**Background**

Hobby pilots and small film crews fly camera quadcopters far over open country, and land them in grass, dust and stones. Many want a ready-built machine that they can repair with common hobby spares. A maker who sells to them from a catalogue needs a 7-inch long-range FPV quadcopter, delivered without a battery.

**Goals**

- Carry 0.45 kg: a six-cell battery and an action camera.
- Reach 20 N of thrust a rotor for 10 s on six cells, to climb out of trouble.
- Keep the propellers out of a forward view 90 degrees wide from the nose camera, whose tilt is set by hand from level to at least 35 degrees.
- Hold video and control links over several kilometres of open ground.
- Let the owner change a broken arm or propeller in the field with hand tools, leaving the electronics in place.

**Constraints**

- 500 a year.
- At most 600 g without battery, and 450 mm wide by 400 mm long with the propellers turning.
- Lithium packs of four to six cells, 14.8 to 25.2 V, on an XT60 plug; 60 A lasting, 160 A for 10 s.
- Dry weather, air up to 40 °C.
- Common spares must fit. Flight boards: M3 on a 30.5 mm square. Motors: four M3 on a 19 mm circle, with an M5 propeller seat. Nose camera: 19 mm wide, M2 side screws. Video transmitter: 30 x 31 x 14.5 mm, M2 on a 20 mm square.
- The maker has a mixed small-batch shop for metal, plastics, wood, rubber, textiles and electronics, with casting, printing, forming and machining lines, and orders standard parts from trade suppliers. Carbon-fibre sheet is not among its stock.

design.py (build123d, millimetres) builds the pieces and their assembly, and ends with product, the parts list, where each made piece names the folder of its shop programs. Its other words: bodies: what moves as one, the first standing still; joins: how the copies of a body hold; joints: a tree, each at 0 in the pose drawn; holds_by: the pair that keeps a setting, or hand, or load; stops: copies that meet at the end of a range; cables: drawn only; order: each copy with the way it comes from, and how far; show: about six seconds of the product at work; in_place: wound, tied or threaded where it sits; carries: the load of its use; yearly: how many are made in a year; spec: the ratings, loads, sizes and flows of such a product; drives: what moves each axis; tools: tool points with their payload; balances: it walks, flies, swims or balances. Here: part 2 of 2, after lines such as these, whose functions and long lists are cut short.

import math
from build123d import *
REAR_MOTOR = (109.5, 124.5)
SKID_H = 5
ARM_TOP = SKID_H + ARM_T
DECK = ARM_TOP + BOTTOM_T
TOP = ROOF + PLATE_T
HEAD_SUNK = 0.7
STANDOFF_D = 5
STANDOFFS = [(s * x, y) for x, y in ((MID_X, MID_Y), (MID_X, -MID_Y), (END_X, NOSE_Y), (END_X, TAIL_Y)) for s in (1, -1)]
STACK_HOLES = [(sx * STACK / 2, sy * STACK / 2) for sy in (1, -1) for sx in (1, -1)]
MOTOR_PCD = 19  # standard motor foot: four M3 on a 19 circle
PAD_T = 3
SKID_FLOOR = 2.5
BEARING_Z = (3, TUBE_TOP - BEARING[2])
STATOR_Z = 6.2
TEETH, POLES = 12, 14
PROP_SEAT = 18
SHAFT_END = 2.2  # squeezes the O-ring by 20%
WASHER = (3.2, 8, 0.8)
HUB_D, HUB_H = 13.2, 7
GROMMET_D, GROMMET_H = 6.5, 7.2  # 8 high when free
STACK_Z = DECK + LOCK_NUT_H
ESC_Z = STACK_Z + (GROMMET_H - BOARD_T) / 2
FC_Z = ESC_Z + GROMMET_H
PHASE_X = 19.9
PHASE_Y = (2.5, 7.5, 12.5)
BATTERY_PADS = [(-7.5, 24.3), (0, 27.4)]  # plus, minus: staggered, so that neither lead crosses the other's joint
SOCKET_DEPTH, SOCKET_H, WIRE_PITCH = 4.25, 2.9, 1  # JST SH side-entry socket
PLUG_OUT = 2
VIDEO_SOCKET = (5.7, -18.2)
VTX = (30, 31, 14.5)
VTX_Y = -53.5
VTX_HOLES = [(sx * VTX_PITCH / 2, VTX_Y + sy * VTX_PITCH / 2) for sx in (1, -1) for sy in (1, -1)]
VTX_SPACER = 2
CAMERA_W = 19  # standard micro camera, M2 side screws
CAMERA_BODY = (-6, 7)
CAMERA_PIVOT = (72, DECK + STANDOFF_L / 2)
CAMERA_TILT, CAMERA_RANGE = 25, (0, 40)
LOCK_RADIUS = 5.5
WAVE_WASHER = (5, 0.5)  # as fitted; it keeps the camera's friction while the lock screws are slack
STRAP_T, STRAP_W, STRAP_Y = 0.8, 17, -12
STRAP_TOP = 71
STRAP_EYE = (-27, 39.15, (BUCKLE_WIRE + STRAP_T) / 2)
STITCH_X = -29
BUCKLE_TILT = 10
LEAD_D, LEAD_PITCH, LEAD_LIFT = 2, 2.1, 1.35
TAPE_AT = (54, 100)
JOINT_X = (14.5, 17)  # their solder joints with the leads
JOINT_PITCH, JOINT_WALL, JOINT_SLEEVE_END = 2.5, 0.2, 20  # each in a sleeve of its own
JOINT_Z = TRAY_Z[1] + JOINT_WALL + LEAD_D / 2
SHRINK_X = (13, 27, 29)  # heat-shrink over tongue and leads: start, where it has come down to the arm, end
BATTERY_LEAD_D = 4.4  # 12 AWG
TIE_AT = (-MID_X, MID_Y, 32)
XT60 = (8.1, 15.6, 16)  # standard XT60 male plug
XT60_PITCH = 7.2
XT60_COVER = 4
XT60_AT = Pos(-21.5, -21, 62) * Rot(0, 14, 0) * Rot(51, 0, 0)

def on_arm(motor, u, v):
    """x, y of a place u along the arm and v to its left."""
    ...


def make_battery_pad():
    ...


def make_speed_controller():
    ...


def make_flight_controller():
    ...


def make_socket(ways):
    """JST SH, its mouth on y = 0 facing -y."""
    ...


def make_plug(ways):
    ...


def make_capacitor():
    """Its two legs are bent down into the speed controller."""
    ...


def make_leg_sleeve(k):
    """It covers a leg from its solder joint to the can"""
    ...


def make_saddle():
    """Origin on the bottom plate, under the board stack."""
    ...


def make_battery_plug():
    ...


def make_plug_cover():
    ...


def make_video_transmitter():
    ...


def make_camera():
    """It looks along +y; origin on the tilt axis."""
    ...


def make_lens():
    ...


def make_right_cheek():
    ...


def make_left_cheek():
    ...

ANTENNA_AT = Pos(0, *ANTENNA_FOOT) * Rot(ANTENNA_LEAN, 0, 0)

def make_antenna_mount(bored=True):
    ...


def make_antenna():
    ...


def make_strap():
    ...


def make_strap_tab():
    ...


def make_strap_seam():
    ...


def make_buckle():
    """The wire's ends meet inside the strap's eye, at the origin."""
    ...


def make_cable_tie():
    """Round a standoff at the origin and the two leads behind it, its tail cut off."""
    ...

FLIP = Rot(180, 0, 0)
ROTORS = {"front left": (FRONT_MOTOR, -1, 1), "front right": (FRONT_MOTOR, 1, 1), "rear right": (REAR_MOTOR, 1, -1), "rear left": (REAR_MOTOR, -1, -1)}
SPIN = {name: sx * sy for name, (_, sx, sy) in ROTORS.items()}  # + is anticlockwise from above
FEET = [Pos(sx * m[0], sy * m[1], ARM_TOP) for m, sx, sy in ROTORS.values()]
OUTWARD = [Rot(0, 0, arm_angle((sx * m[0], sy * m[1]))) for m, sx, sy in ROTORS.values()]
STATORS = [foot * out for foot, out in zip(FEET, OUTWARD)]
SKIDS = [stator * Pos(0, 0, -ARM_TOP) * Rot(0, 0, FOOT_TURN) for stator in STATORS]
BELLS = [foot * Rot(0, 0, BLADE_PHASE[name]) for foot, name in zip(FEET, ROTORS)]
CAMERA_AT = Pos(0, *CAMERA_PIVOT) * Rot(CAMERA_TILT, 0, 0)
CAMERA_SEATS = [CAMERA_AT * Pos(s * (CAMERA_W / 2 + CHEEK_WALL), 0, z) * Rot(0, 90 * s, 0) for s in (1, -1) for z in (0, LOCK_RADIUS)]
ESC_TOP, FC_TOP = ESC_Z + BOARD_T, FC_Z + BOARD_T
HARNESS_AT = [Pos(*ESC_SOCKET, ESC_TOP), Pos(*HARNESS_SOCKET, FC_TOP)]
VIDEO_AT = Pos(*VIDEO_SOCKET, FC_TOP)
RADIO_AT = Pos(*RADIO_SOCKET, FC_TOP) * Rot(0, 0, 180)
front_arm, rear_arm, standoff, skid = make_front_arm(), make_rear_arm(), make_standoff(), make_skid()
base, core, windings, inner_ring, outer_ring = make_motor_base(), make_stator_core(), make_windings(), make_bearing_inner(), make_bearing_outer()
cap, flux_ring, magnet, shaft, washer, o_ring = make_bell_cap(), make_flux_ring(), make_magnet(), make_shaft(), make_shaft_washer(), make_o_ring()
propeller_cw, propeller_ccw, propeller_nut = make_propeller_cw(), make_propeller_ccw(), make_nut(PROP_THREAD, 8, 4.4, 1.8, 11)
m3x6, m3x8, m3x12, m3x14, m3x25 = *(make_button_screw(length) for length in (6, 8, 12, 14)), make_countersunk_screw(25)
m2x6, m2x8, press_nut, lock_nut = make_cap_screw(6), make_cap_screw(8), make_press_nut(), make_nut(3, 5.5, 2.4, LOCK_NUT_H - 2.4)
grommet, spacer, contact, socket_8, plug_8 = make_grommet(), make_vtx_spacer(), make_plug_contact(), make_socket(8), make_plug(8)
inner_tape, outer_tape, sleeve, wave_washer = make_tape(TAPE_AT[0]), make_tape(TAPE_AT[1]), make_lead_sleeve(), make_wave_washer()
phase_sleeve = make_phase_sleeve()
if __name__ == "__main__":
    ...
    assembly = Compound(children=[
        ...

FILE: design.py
        *[Pos(x, y, TOP) * m3x8 for x, y in STANDOFFS],  # Top screw
        *[at * skid for at in SKIDS],  # Skid
        *[at * hole * Pos(0, 0, SKID_H - SKID_FLOOR) * FLIP * m3x12 for at in SKIDS for hole in PolarLocations(MOTOR_PCD / 2, 4)],  # Motor screw
        *[at * base for at in STATORS],  # Motor base
        *[at * Pos(0, 0, STATOR_Z) * core for at in STATORS],  # Stator core
        *[at * Pos(0, 0, STATOR_Z) * windings for at in STATORS],  # Stator windings
        *[at * Pos(0, k * JOINT_PITCH, 0) * phase_sleeve for at in STATORS for k in (-1, 0, 1)],  # Phase sleeve
        *[foot * Pos(0, 0, z) * outer_ring for foot in FEET for z in BEARING_Z],  # Bearing outer ring
        *[foot * Pos(0, 0, z) * inner_ring for foot in FEET for z in BEARING_Z],  # Bearing inner ring
        *[bell * cap for bell in BELLS],  # Bell cap
        *[bell * flux_ring for bell in BELLS],  # Flux ring
        *[bell * at * magnet for bell in BELLS for at in PolarLocations(0, POLES)],  # Magnet
        *[bell * shaft for bell in BELLS],  # Motor shaft
        *[bell * Pos(0, 0, (SHAFT_END + BEARING_Z[0]) / 2) * o_ring for bell in BELLS],  # Shaft O-ring
        *[bell * Pos(0, 0, SHAFT_END - WASHER[2]) * washer for bell in BELLS],  # Shaft washer
        *[bell * Pos(0, 0, SHAFT_END - WASHER[2]) * FLIP * m3x6 for bell in BELLS],  # Shaft screw
        *[bell * Pos(0, 0, PROP_SEAT) * propeller_cw for bell in BELLS[0::2]],  # Propeller CW
        *[bell * Pos(0, 0, PROP_SEAT) * propeller_ccw for bell in BELLS[1::2]],  # Propeller CCW
        *[bell * Pos(0, 0, PROP_SEAT + HUB_H) * propeller_nut for bell in BELLS],  # Propeller nut
        *[at * sleeve for at in STATORS],  # Lead sleeve
        *[Pos(0, 0, SKID_H) * out * inner_tape for out in OUTWARD],  # Inner wire wrap
        *[Pos(0, 0, SKID_H) * out * outer_tape for out in OUTWARD[2:]],  # Outer wire wrap
        *[Pos(x, y, ARM_TOP + HEAD_SUNK) * FLIP * m3x25 for x, y in STACK_HOLES],  # Stack screw
        *[Pos(x, y, DECK) * lock_nut for x, y in STACK_HOLES],  # Stack lock nut
        *[Pos(x, y, STACK_Z + k * GROMMET_H) * grommet for k in (0, 1) for x, y in STACK_HOLES],  # Grommet
        *[Pos(x, y, STACK_Z + 2 * GROMMET_H) * lock_nut for x, y in STACK_HOLES],  # Stack top nut
        Location((0, 0, ESC_Z)) * make_speed_controller(),  # Speed controller-1
        Location((0, 0, FC_Z)) * make_flight_controller(),  # Flight controller-1
        Location((0, 0, ESC_TOP)) * make_capacitor(),  # Capacitor-1
        Location((0, 0, ESC_TOP)) * make_leg_sleeve(0),  # Plus leg sleeve-1
        Location((0, 0, ESC_TOP)) * make_leg_sleeve(1),  # Minus leg sleeve-1
        Location((0, 0, DECK)) * make_saddle(),  # Capacitor saddle-1
        Location(TIE_AT) * make_cable_tie(),  # Cable tie-1
        *[at * socket_8 for at in HARNESS_AT],  # Harness socket
        *[at * plug_8 for at in HARNESS_AT],  # Harness plug
        VIDEO_AT * make_socket(6),  # Video socket-1
        VIDEO_AT * make_plug(6),  # Video plug-1
        RADIO_AT * make_socket(4),  # Receiver socket-1
        XT60_AT * make_battery_plug(),  # Battery plug-1
        *[XT60_AT * Pos(0, s * XT60_PITCH / 2) * contact for s in (1, -1)],  # Battery plug contact
        XT60_AT * make_plug_cover(),  # Battery plug cover-1
        Location((0, VTX_Y, DECK + VTX_SPACER)) * make_video_transmitter(),  # Video transmitter-1
        *[Pos(x, y, DECK) * spacer for x, y in VTX_HOLES],  # Transmitter spacer
        *[Pos(x, y, ARM_TOP) * FLIP * m2x8 for x, y in VTX_HOLES],  # Transmitter screw
        Location((0, 0, 0)) * make_right_cheek(),  # Right camera cheek-1
        Location((0, 0, 0)) * make_left_cheek(),  # Left camera cheek-1
        CAMERA_AT * make_camera(),  # Camera-1
        CAMERA_AT * make_lens(),  # Camera lens-1
        *[seat * wave_washer for seat in CAMERA_SEATS],  # Camera washer
        *[seat * Pos(0, 0, WAVE_WASHER[1]) * m2x6 for seat in CAMERA_SEATS],  # Camera screw
        Location((0, 0, 0)) * make_antenna_mount(),  # Antenna mount-1
        ANTENNA_AT * make_antenna(),  # Antenna-1
        Location((0, 0, TOP)) * make_battery_pad(),  # Battery pad-1
        Location((0, STRAP_Y, 0)) * make_strap(),  # Strap-1
        Location((0, STRAP_Y, 0)) * make_strap_tab(),  # Strap tab-1
        Location((STITCH_X, STRAP_Y, STRAP_TOP + 1.5 * STRAP_T)) * make_strap_seam(),  # Strap seam-1
        Location((STRAP_EYE[0], STRAP_Y, STRAP_EYE[1]), (0, BUCKLE_TILT, 0)) * make_buckle(),  # Buckle-1
    ])


# ---------------------------------------------------------------- wiring

def point(place, x, y, z):
    return tuple((place * Pos(x, y, z)).position)


def way(place, x, y, z):
    return tuple((place * Pos(x, y, z)).position - place.position)


def cable(d, colour, *points):
    return {"d": d, "finish": f"{colour} rubber", "through": [list(p) if len(p) == 3 else ["frame", *p] for p in points]}


def motor_leads(motor, sx, sy):
    """Three phase leads: from the pads of the speed controller, down to the arm and along it to the sleeved joints on the motor's base."""
    along, length = on_arm(motor, 1, 0), math.hypot(*motor)
    run = [(TAPE_AT[0] - 3, LEAD_PITCH, LEAD_LIFT), (length - SHRINK_X[1], LEAD_PITCH, LEAD_LIFT), *[(length - x, JOINT_PITCH, JOINT_Z) for x in (JOINT_SLEEVE_END, JOINT_X[1])]]
    side = lambda x, y, z: (sx * x, sy * y, z)
    rear = motor == REAR_MOTOR  # the rear leads first run aft, close along the body
    return [cable(LEAD_D, "black", (side(PHASE_X, y, ESC_TOP + LEAD_D / 2), side(*((0.75, 0.65, 0.15) if rear else (1, 0.3, 0.08)))),
                  *[(side(25.2 - 1.2 * k, 20 + 4 * k, 20.5 + 0.5 * k), side(0.2, 0.9, -0.4))] * rear,
                  *[(side(*on_arm(motor, u, k * pitch), ARM_TOP + z), side(*along, 0)) for u, pitch, z in run])
            for k, y in zip((-1, 0, 1), PHASE_Y)]


def ribbon(colours, start, end, *slack):
    """One wire for each way of a plug; start and end are places whose -y is the way out; slack: y, z and heading of the loop between them."""
    spots = [(k - (len(colours) - 1) / 2) * WIRE_PITCH for k in range(len(colours))]
    turn = 1 if way(start, 1, 0, 0)[0] * way(end, 1, 0, 0)[0] > 0 else -1
    return [cable(0.8, colour, (point(start, x, -PLUG_OUT, SOCKET_H / 2), way(start, 0, -1, 0)),
                  *[(((start.position.X + end.position.X) / 2 + x, y, z), heading) for y, z, heading in slack], (point(end, turn * x, -PLUG_OUT, SOCKET_H / 2), way(end, 0, 1, 0)))
            for x, colour in zip(spots, colours)]


def battery_lead(colour, k, beside, tied, landing):
    """The plus (0) or minus (1) lead: from the plug, past the edge of the top plate and through the cable tie to its pad."""
    return cable(BATTERY_LEAD_D, colour, (point(XT60_AT, 0, (k - 0.5) * XT60_PITCH, 1 - XT60[2] - XT60_COVER), way(XT60_AT, 0, 0, -1)), beside,
                 ((TIE_AT[0], TIE_AT[1] - STANDOFF_D / 2 - BATTERY_LEAD_D * (1.5 - k), TIE_AT[2]), tied),
                 ((*BATTERY_PADS[k], ESC_TOP + BATTERY_LEAD_D / 2), landing))


def copies(name, count, first=1):
    return [f"{name}-{k}" for k in range(first, first + count)]


def propeller_of(k):
    return f"Propeller {'CW' if k % 2 else 'CCW'}-{(k + 1) // 2}"


def rotor_copies(k):
    return [*[f"{name}-{k}" for name in ("Bell cap", "Flux ring", "Motor shaft", "Shaft O-ring", "Shaft washer", "Shaft screw", "Propeller nut")], propeller_of(k),
            *copies("Magnet", POLES, POLES * (k - 1) + 1), *copies("Bearing inner ring", 2, 2 * k - 1)]


def motor_joins(k):
    return [[f"Stator core-{k}", f"Motor base-{k}", "glue"], [f"Flux ring-{k}", f"Bell cap-{k}", "glue"], [f"Motor shaft-{k}", f"Bell cap-{k}", "press"],
            [f"Shaft screw-{k}", f"Motor shaft-{k}", "glue"], *[[screw, f"Motor base-{k}", "glue"] for screw in copies("Motor screw", 4, 4 * k - 3)],
            *[[m, f"Flux ring-{k}", "glue"] for m in copies("Magnet", POLES, POLES * (k - 1) + 1)],
            *[[b, f"Motor base-{k}", "press"] for b in copies("Bearing outer ring", 2, 2 * k - 1)],
            [f"Lead sleeve-{k}", f"Motor base-{k}", "glue"]]  # by its hot-melt lining


def put(names, source=None, travel=25):
    return {"put": [names] if isinstance(names, str) else names, **({"from": list(source), "travel": travel} if source else {})}


ABOVE, BELOW = (0, 0, 1), (0, 0, -1)


def motor_steps(k):
    bearing = lambda n: [f"Bearing outer ring-{n}", f"Bearing inner ring-{n}"]
    return [{"group": f"bell {k}", "steps": [put(f"Bell cap-{k}"), put(f"Motor shaft-{k}", BELOW), put(f"Flux ring-{k}", BELOW),
                                             put(copies("Magnet", POLES, POLES * (k - 1) + 1), BELOW)]},
            {"group": f"motor {k}", "steps": [put(f"Motor base-{k}"), put(bearing(2 * k - 1), BELOW), put(bearing(2 * k), ABOVE),
                                              put([f"Stator core-{k}", f"Stator windings-{k}"], ABOVE),
                                              # The sleeves are slid up the leads, and shrunk
                                              *[{"put": [sleeve], "in_place": "threaded"} for sleeve in (*copies("Phase sleeve", 3, 3 * k - 2), f"Lead sleeve-{k}")],
                                              put(f"@bell {k}", ABOVE),
                                              put(f"Shaft O-ring-{k}", BELOW), put(f"Shaft washer-{k}", BELOW), put(f"Shaft screw-{k}", BELOW)]},
            put(f"@motor {k}", ABOVE), put(f"Skid-{k}", BELOW), put(copies("Motor screw", 4, 4 * k - 3), BELOW)]


def made(folder, material, finish, **more):
    return {"folder": folder, "material": material, "finish": finish, **more}


def bought(name, material, finish, grams, **more):
    return {"bought": name, "material": material, "finish": finish, "grams": grams, **more}


def tapped(d, pitch, start, end):
    return {"male": False, "d": d, "pitch": pitch, "from": list(start), "to": list(end)}


PHENOLIC = ("phenolic laminate", "#1d1d1f plastic")
BLUE = ("TPU", "#0a6fe8 plastic")
SMOKE = ("PC", "#77797c clear plastic")
STATOR = "wound motor stator 2806.5 with 18 AWG leads, 12 teeth, 1300 KV, 25.2 V 40 A"
ELECTROLYTIC = "low-ESR electrolytic capacitor 1000 uF 35 V, 12.5 x 20, with sleeved legs"
BALL_BEARING = "ball bearing MR126ZZ 6 x 12 x 4"
CAMERA = "digital FPV camera 19 x 19, fed by the video transmitter, 1 W"
PLUG = "battery plug XT60 male, 60 A, 180 A in bursts"
ARMS = ["Front arm-1", "Front arm-2", "Rear arm-1", "Rear arm-2"]
MOTORS = range(1, len(ROTORS) + 1)

product = {
    "name": "7-inch long-range FPV quadcopter",
    "yearly": 500,
    "pieces": {
        "Bottom plate": made("bottom_plate", *PHENOLIC),
        "Clamp plate": made("clamp_plate", *PHENOLIC),
        "Top plate": made("top_plate", *PHENOLIC),
        "Arm key": made("arm_key", *PHENOLIC),
        "Front arm": bought("carbon-fibre front arm, 6 thick, cut to drawing, edges broken", "carbon fibre", "#1d1d1f plastic", 22.1),
        "Rear arm": bought("carbon-fibre rear arm, 6 thick, cut to drawing, edges broken", "carbon fibre", "#1d1d1f plastic", 25.6),
        "Standoff": made("standoff", "aluminium 6061-T6", "#22b4dc anodised"),
        "Skid": made("skid", "PA6", "black plastic"),
        "Motor base": made("motor_base", "aluminium 7075-T6", "black anodised"),
        "Bell cap": made("bell_cap", "aluminium 7075-T6", "aluminium"),
        "Flux ring": made("flux_ring", "mild steel S235", "black paint"),
        "Motor shaft": made("motor_shaft", "stainless steel 420", "stainless steel"),
        "Shaft washer": made("shaft_washer", "brass C360", "brass"),
        "Propeller CW": made("propeller_cw", *SMOKE),
        "Propeller CCW": made("propeller_ccw", *SMOKE),
        "Speed controller": made("speed_controller", "FR4", "black plastic"),
        "Flight controller": made("flight_controller", "FR4", "black plastic"),
        "Right camera cheek": made("right_camera_cheek", *BLUE),
        "Left camera cheek": made("left_camera_cheek", *BLUE),
        "Antenna mount": made("antenna_mount", *BLUE),
        "Battery pad": made("battery_pad", "rubber", "black rubber"),
        "Strap": made("strap", "fabric", "black fabric"),
        "Strap tab": made("strap_tab", "fabric", "black fabric"),
        "Buckle": made("buckle", "stainless spring steel 301", "stainless steel"),
        "Press nut": {"bought": "CLINCH M3", "finish": "blackened steel"},
        "Arm screw": {"bought": "ISO7380 M3x14", "finish": "blackened steel"},
        "Bottom screw": {"bought": "ISO7380 M3x8", "finish": "blackened steel"},
        "Top screw": {"bought": "ISO7380 M3x8", "finish": "blackened steel"},
        "Motor screw": {"bought": "ISO7380 M3x12", "finish": "blackened steel"},
        "Shaft screw": {"bought": "ISO7380 M3x6"},
        "Stack screw": {"bought": "ISO10642 M3x25", "finish": "blackened steel"},
        "Stack lock nut": {"bought": "ISO10511 M3", "finish": "gold"},
        "Stack top nut": {"bought": "ISO10511 M3", "finish": "blackened steel"},
        "Transmitter screw": {"bought": "ISO4762 M2x8", "finish": "blackened steel"},
        "Camera screw": {"bought": "ISO4762 M2x6", "finish": "blackened steel"},
        "Camera washer": bought("light wave spring washer 2.2 x 5, free height 0.9, 60 N/mm", "spring steel", "blackened steel", 0.02),
        "Propeller nut": bought("flanged nylon-insert lock nut M5", "steel", "zinc steel", 1.6, threads=[tapped(5, 0.8, (0, 0, 0), (0, 0, 6.2))]),
        "Shaft O-ring": {"bought": "ORING 6x1"},
        "Stator core": bought(STATOR, "electrical steel", "#2f7d55 paint", 12.5),
        "Stator windings": bought(STATOR, "copper", "copper", 9),
        "Phase sleeve": bought("heat-shrink sleeve 2.4 x 12", "polyolefin rubber", "black rubber", 0.02),
        "Bearing outer ring": bought(BALL_BEARING, "bearing steel 100Cr6", "steel", 1.2),
        "Bearing inner ring": bought(BALL_BEARING, "bearing steel 100Cr6", "steel", 0.5),
        "Magnet": bought("arc magnet N52H 6.5 x 5.4 x 1.1", "neodymium", "nickel", 0.29),
        "Lead sleeve": bought("adhesive-lined heat-shrink sleeve 9 x 16", "polyolefin rubber", "black rubber", 0.1),
        "Inner wire wrap": bought("cloth tape 19 wide", "fabric", "#2a2a2c fabric", 0.2),
        "Outer wire wrap": bought("cloth tape 19 wide, short", "fabric", "#2a2a2c fabric", 0.2),
        "Grommet": bought("silicone stack grommet M3 x 8 for a 4 mm hole", "silicone", "#e8b820 rubber", 0.2),
        "Capacitor": bought(ELECTROLYTIC, "aluminium", "#3a3320 plastic", 3.8),
        "Plus leg sleeve": bought(ELECTROLYTIC, "silicone", "#c0281e rubber", 0.01),
        "Minus leg sleeve": bought(ELECTROLYTIC, "silicone", "black rubber", 0.01),
        "Strap seam": bought("polyester sewing thread", "fabric", "#151515 fabric", 0.02),
        "Capacitor saddle": bought("double-sided adhesive foam block 7 x 12 x 10", "foam", "black foam", 0.1),
        "Cable tie": bought("cable tie 2.5 x 100", "PA6", "black plastic", 0.15, flexible=True),
        "Harness socket": bought("JST SH socket SM08B-SRSS-TB, 1 A", "PA6", "white plastic", 0.15),
        "Harness plug": bought("JST SH plug SHR-08V-S, 1 A", "PA6", "white plastic", 0.1),
        "Video socket": bought("JST SH socket SM06B-SRSS-TB, 1 A", "PA6", "white plastic", 0.12),
        "Video plug": bought("JST SH plug SHR-06V-S, 1 A", "PA6", "white plastic", 0.08),
        "Receiver socket": bought("JST SH socket SM04B-SRSS-TB, 1 A", "PA6", "white plastic", 0.1),
        "Battery plug": bought(PLUG, "PA6", "#f2a900 plastic", 1.3),
        "Battery plug contact": bought(PLUG, "brass", "gold", 1.1),
        "Battery plug cover": bought(PLUG, "PA6", "dark grey plastic", 0.4),
        "Video transmitter": bought("digital video transmitter 5.8 GHz with built-in control receiver 2.4 GHz, 9 V 6 W", "aluminium", "#252527 paint", 24,
                                    threads=[tapped(2, 0.4, (x, y - VTX_Y, 0), (x, y - VTX_Y, 5)) for x, y in VTX_HOLES]),
        "Transmitter spacer": bought("nylon spacer M2 x 2", "PA6", "black plastic", 0.04),
        "Camera": bought(CAMERA, "aluminium", "#252527 paint", 7.5,
                         threads=[tapped(2, 0.4, (s * CAMERA_W / 2, 0, z), (s * (CAMERA_W / 2 - 4), 0, z)) for s in (1, -1) for z in (0, LOCK_RADIUS)]),
        "Camera lens": bought(CAMERA, "glass", "clear", 0.2),
        "Antenna": bought("stubby dual-band antenna 2.4 and 5.8 GHz with two coaxial leads", "PC", "#252527 plastic", 3.5),
    },
    "bodies": {"frame": ["Bottom plate-1"],
               **{f"{name} rotor": rotor_copies(k) for k, name in zip(MOTORS, ROTORS)},
               "camera": ["Camera-1", "Camera lens-1", *copies("Camera washer", 4), *copies("Camera screw", 4)]},
    "joins": [*[join for k in MOTORS for join in motor_joins(k)],
              *[[nut, "Bottom plate-1", "press"] for nut in copies("Press nut", 8)],
              *[[f"{screw}-{k}", f"{thread}-{k}", "glue"] for screw, thread in (("Arm screw", "Press nut"), ("Bottom screw", "Standoff"), ("Top screw", "Standoff")) for k in range(1, 9)],
              *[[f"Inner wire wrap-{k}", ARMS[k - 1], "glue"] for k in MOTORS],
              *[[f"Outer wire wrap-{k}", f"Rear arm-{k}", "glue"] for k in (1, 2)],
              ["Capacitor-1", "Speed controller-1", "solder"], ["Harness socket-1", "Speed controller-1", "solder"],
              *[[socket, "Flight controller-1", "solder"] for socket in ("Harness socket-2", "Video socket-1", "Receiver socket-1")],
              *[[f"{name} plug-{k}", f"{name} socket-{k}", "press"] for name, k in (("Harness", 1), ("Harness", 2), ("Video", 1))],
              ["Battery pad-1", "Top plate-1", "glue"],
              ["Capacitor saddle-1", "Bottom plate-1", "glue"], ["Capacitor-1", "Capacitor saddle-1", "glue"], ["Cable tie-1", "Standoff-2", "tie"],  # it takes in the battery leads
              ["Antenna-1", "Antenna mount-1", "press"], ["Right camera cheek-1", "Standoff-5", "press"], ["Left camera cheek-1", "Standoff-6", "press"],
              *[["Antenna mount-1", standoff, "press"] for standoff in copies("Standoff", 2, 7)],
              ["Strap seam-1", "Strap tab-1", "sew"],
              ["Strap tab-1", "Strap-1", "sew"],  # stitched at its square end only; hook and loop hold the rest
              ["Strap-1", "Buckle-1", "tie"],  # folded round the bar and stitched to itself
              ["Strap-1", "Top plate-1", "tie"]],  # a closed loop round the plate, loose until a battery fills it
    "joints": [*[{"name": name, "type": "hinge", "on": "frame", "moves": f"{name} rotor", "at": list(foot.position), "axis": [0, 0, 1]} for name, foot in zip(ROTORS, FEET)],
               {"name": "camera tilt", "type": "hinge", "on": "frame", "moves": "camera", "at": [0, *CAMERA_PIVOT], "axis": [1, 0, 0],
                "range": [a - CAMERA_TILT for a in CAMERA_RANGE], "holds_by": ["Camera washer-1", "Right camera cheek-1"]}],
    "stops": [{"joint": "camera tilt", "at": a - CAMERA_TILT, "between": ["Camera screw-2", "Right camera cheek-1"]} for a in CAMERA_RANGE],
    # 7.3 mN m per ampere: 15 A lasting, 40 A peak, which turns the propeller at 21,400 rpm
    "drives": [{"joint": name, "by": [f"Stator core-{k}", f"Flux ring-{k}"], "rated": 0.11, "peak": 0.29, "speed": 128400} for k, name in zip(MOTORS, ROTORS)],
    "tools": [{"on": "Battery pad-1", "at": [0, STRAP_Y, TOP + PAD_T], "payload_kg": 0.45}],  # a 6-cell pack and an action camera
    "balances": True,
    # Battery rail: 4 to 6 cells, 14.8 to 25.2 V, 60 A lasting and 160 A for 10 s; XT60 plug and two 12 AWG leads to the speed controller, 1000 uF across it, and a 26 V suppressor on each board.
    # Motors: each has its own processor, gate driver and six 40 V 100 A MOSFETs of 1.2 mOhm on the speed controller, and three 18 AWG leads; position is sensed from the back voltage.
    # Eight-wire harness to the flight controller: battery, ground, current sense, telemetry and four throttle signals. All three step-down converters bear 65 V.
    # 9 V 1 A rail, from the flight controller: six-wire lead to the video transmitter, which feeds the camera by a coaxial lead.
    # Control link: received by the video transmitter through the tail antenna, which stands clear of the carbon, and passed on as SBUS in the six-wire lead.
    # 5 V 1 A rail, from the flight controller or from USB, each behind a diode: the 3.3 V rail (processor, inertial sensor, barometer) and the spare receiver socket.
    # There is no switch or fuse: four shunts report the current to the flight controller, which throttles back after 10 s over 60 A;
    # the radio's disarm command or loss of signal stops the motors, and pulling the plug isolates them.
    "cables": [*[lead for rotor in ROTORS.values() for lead in motor_leads(*rotor)],
               battery_lead("#c0281e", 0, ((-26, 11.3, 42.3), (0.35, 0.95, -0.15)), (0.65, 0.07, -0.77), (0.55, 0.3, -0.8)),
               battery_lead("black", 1, ((-24.7, 19.6, 43.7), (0.33, 0.8, -0.52)), (0.7, 0.1, -0.7), (0.9, -0.3, -0.35)),
               *ribbon(("red", "black", "yellow", "green", "white", "white", "white", "white"), *HARNESS_AT, (-29.3, 28, (-0.7, 0.1, 1))),
               *ribbon(("red", "black", "white", "grey", "brown", "yellow"), VIDEO_AT, Pos(VIDEO_SOCKET[0], VTX_Y + VTX[1] / 2 - PLUG_OUT, 25) * Rot(0, 0, 180),
                       (-28.5, 33, (0, -1, 0))),
               cable(2, "black", ("camera", point(CAMERA_AT, 3, CAMERA_BODY[0], 0), way(CAMERA_AT, 0, -1, 0)), ((0.3, 49, 17.5), (0, -1, -0.15)), ((0.3, 20, 16.5), (0, -1, 0)),
                     ((0, VTX_Y + VTX[1] / 2, 19), (0, -1, 0))),
               *[cable(1.1, "black", (point(ANTENNA_AT, 0.6 * s, 0, 1), way(ANTENNA_AT, 0, 0, -1)), ((3 * s, VTX_Y - VTX[1] / 2, 22), (0, 1, 0))) for s in (1, -1)]],
    "order": [put("Bottom plate-1"), put(copies("Press nut", 8), ABOVE),
              put(copies("Stack screw", 4), BELOW, 30), put(copies("Stack lock nut", 4), ABOVE, 30),
              put(copies("Standoff", 8), ABOVE, 30), put(copies("Bottom screw", 8), BELOW),
              put("Arm key-1", BELOW), *[put(name, BELOW) for name in ARMS], put("Clamp plate-1", BELOW), put(copies("Arm screw", 8), BELOW),
              *[step for k in MOTORS for step in motor_steps(k)],
              {"group": "speed controller", "steps": [put("Speed controller-1"), put("Harness socket-1", ABOVE),
                                                      put(["Capacitor-1", "Plus leg sleeve-1", "Minus leg sleeve-1"], ABOVE), put(copies("Grommet", 4), ABOVE)]},
              put("Capacitor saddle-1", ABOVE), put("@speed controller", ABOVE, 30),
              {"put": [*copies("Inner wire wrap", 4), *copies("Outer wire wrap", 2)], "in_place": "wound"},
              {"group": "flight controller", "steps": [put("Flight controller-1"), put(["Harness socket-2", "Video socket-1", "Receiver socket-1"], ABOVE), put(copies("Grommet", 4, 5), ABOVE)]},
              put("@flight controller", ABOVE), put(copies("Stack top nut", 4), ABOVE),
              put([*copies("Harness plug", 2), "Video plug-1"], (0, -1, 0), 8),
              put(copies("Transmitter spacer", 4), ABOVE), put("Video transmitter-1", ABOVE, 30), put(copies("Transmitter screw", 4), BELOW),
              {"group": "camera", "steps": [put(["Camera-1", "Camera lens-1"]), put("Right camera cheek-1", (1, 0, 0)), put("Left camera cheek-1", (-1, 0, 0)),
                                            *[put(copies(name, 2, first), (s, 0, 0)) for s, first in ((1, 1), (-1, 3)) for name in ("Camera washer", "Camera screw")]]},
              put("@camera", ABOVE, 35),
              put("Antenna mount-1", ABOVE, 30), put("Antenna-1", way(ANTENNA_AT, 0, 0, 1), 30),
              {"group": "strap", "steps": [put("Buckle-1"), {"put": ["Strap-1"], "in_place": "threaded"}, put("Strap tab-1", ABOVE), put("Strap seam-1", ABOVE)]},
              {"group": "top deck", "steps": [put("Top plate-1"), put("Battery pad-1", ABOVE), put("@strap", (0, -1, 0), 85)]},
              put("@top deck", ABOVE), put(copies("Top screw", 8), ABOVE),
              put(["Battery plug-1", *copies("Battery plug contact", 2), "Battery plug cover-1"], (0, -1, 0.2), 30), {"put": ["Cable tie-1"], "in_place": "tied"},
              put([propeller_of(k) for k in MOTORS], ABOVE), put(copies("Propeller nut", 4), ABOVE)],
    "show": [{"move": {"camera tilt": -25}, "seconds": 0.7}, {"move": {"camera tilt": 15}, "seconds": 1}, {"move": {"camera tilt": 0}, "seconds": 0.5},
             {"move": {name: 360 * spin for name, spin in SPIN.items()}, "seconds": 1.3},
             {"move": {name: 2520 * spin for name, spin in SPIN.items()}, "seconds": 3, "steady": True}],
    "carries": [{"on": ["Battery pad-1"], "newtons": 38}],
    "spec": {"grams": 520,
             "volts": 22.2, "watts": 1330,
             "loads": [{"on": f"Motor base-{k}", "newtons": 20, "way": [0, 0, 1]} for k in (2, 3)]},  # full thrust on a front and a rear arm
}
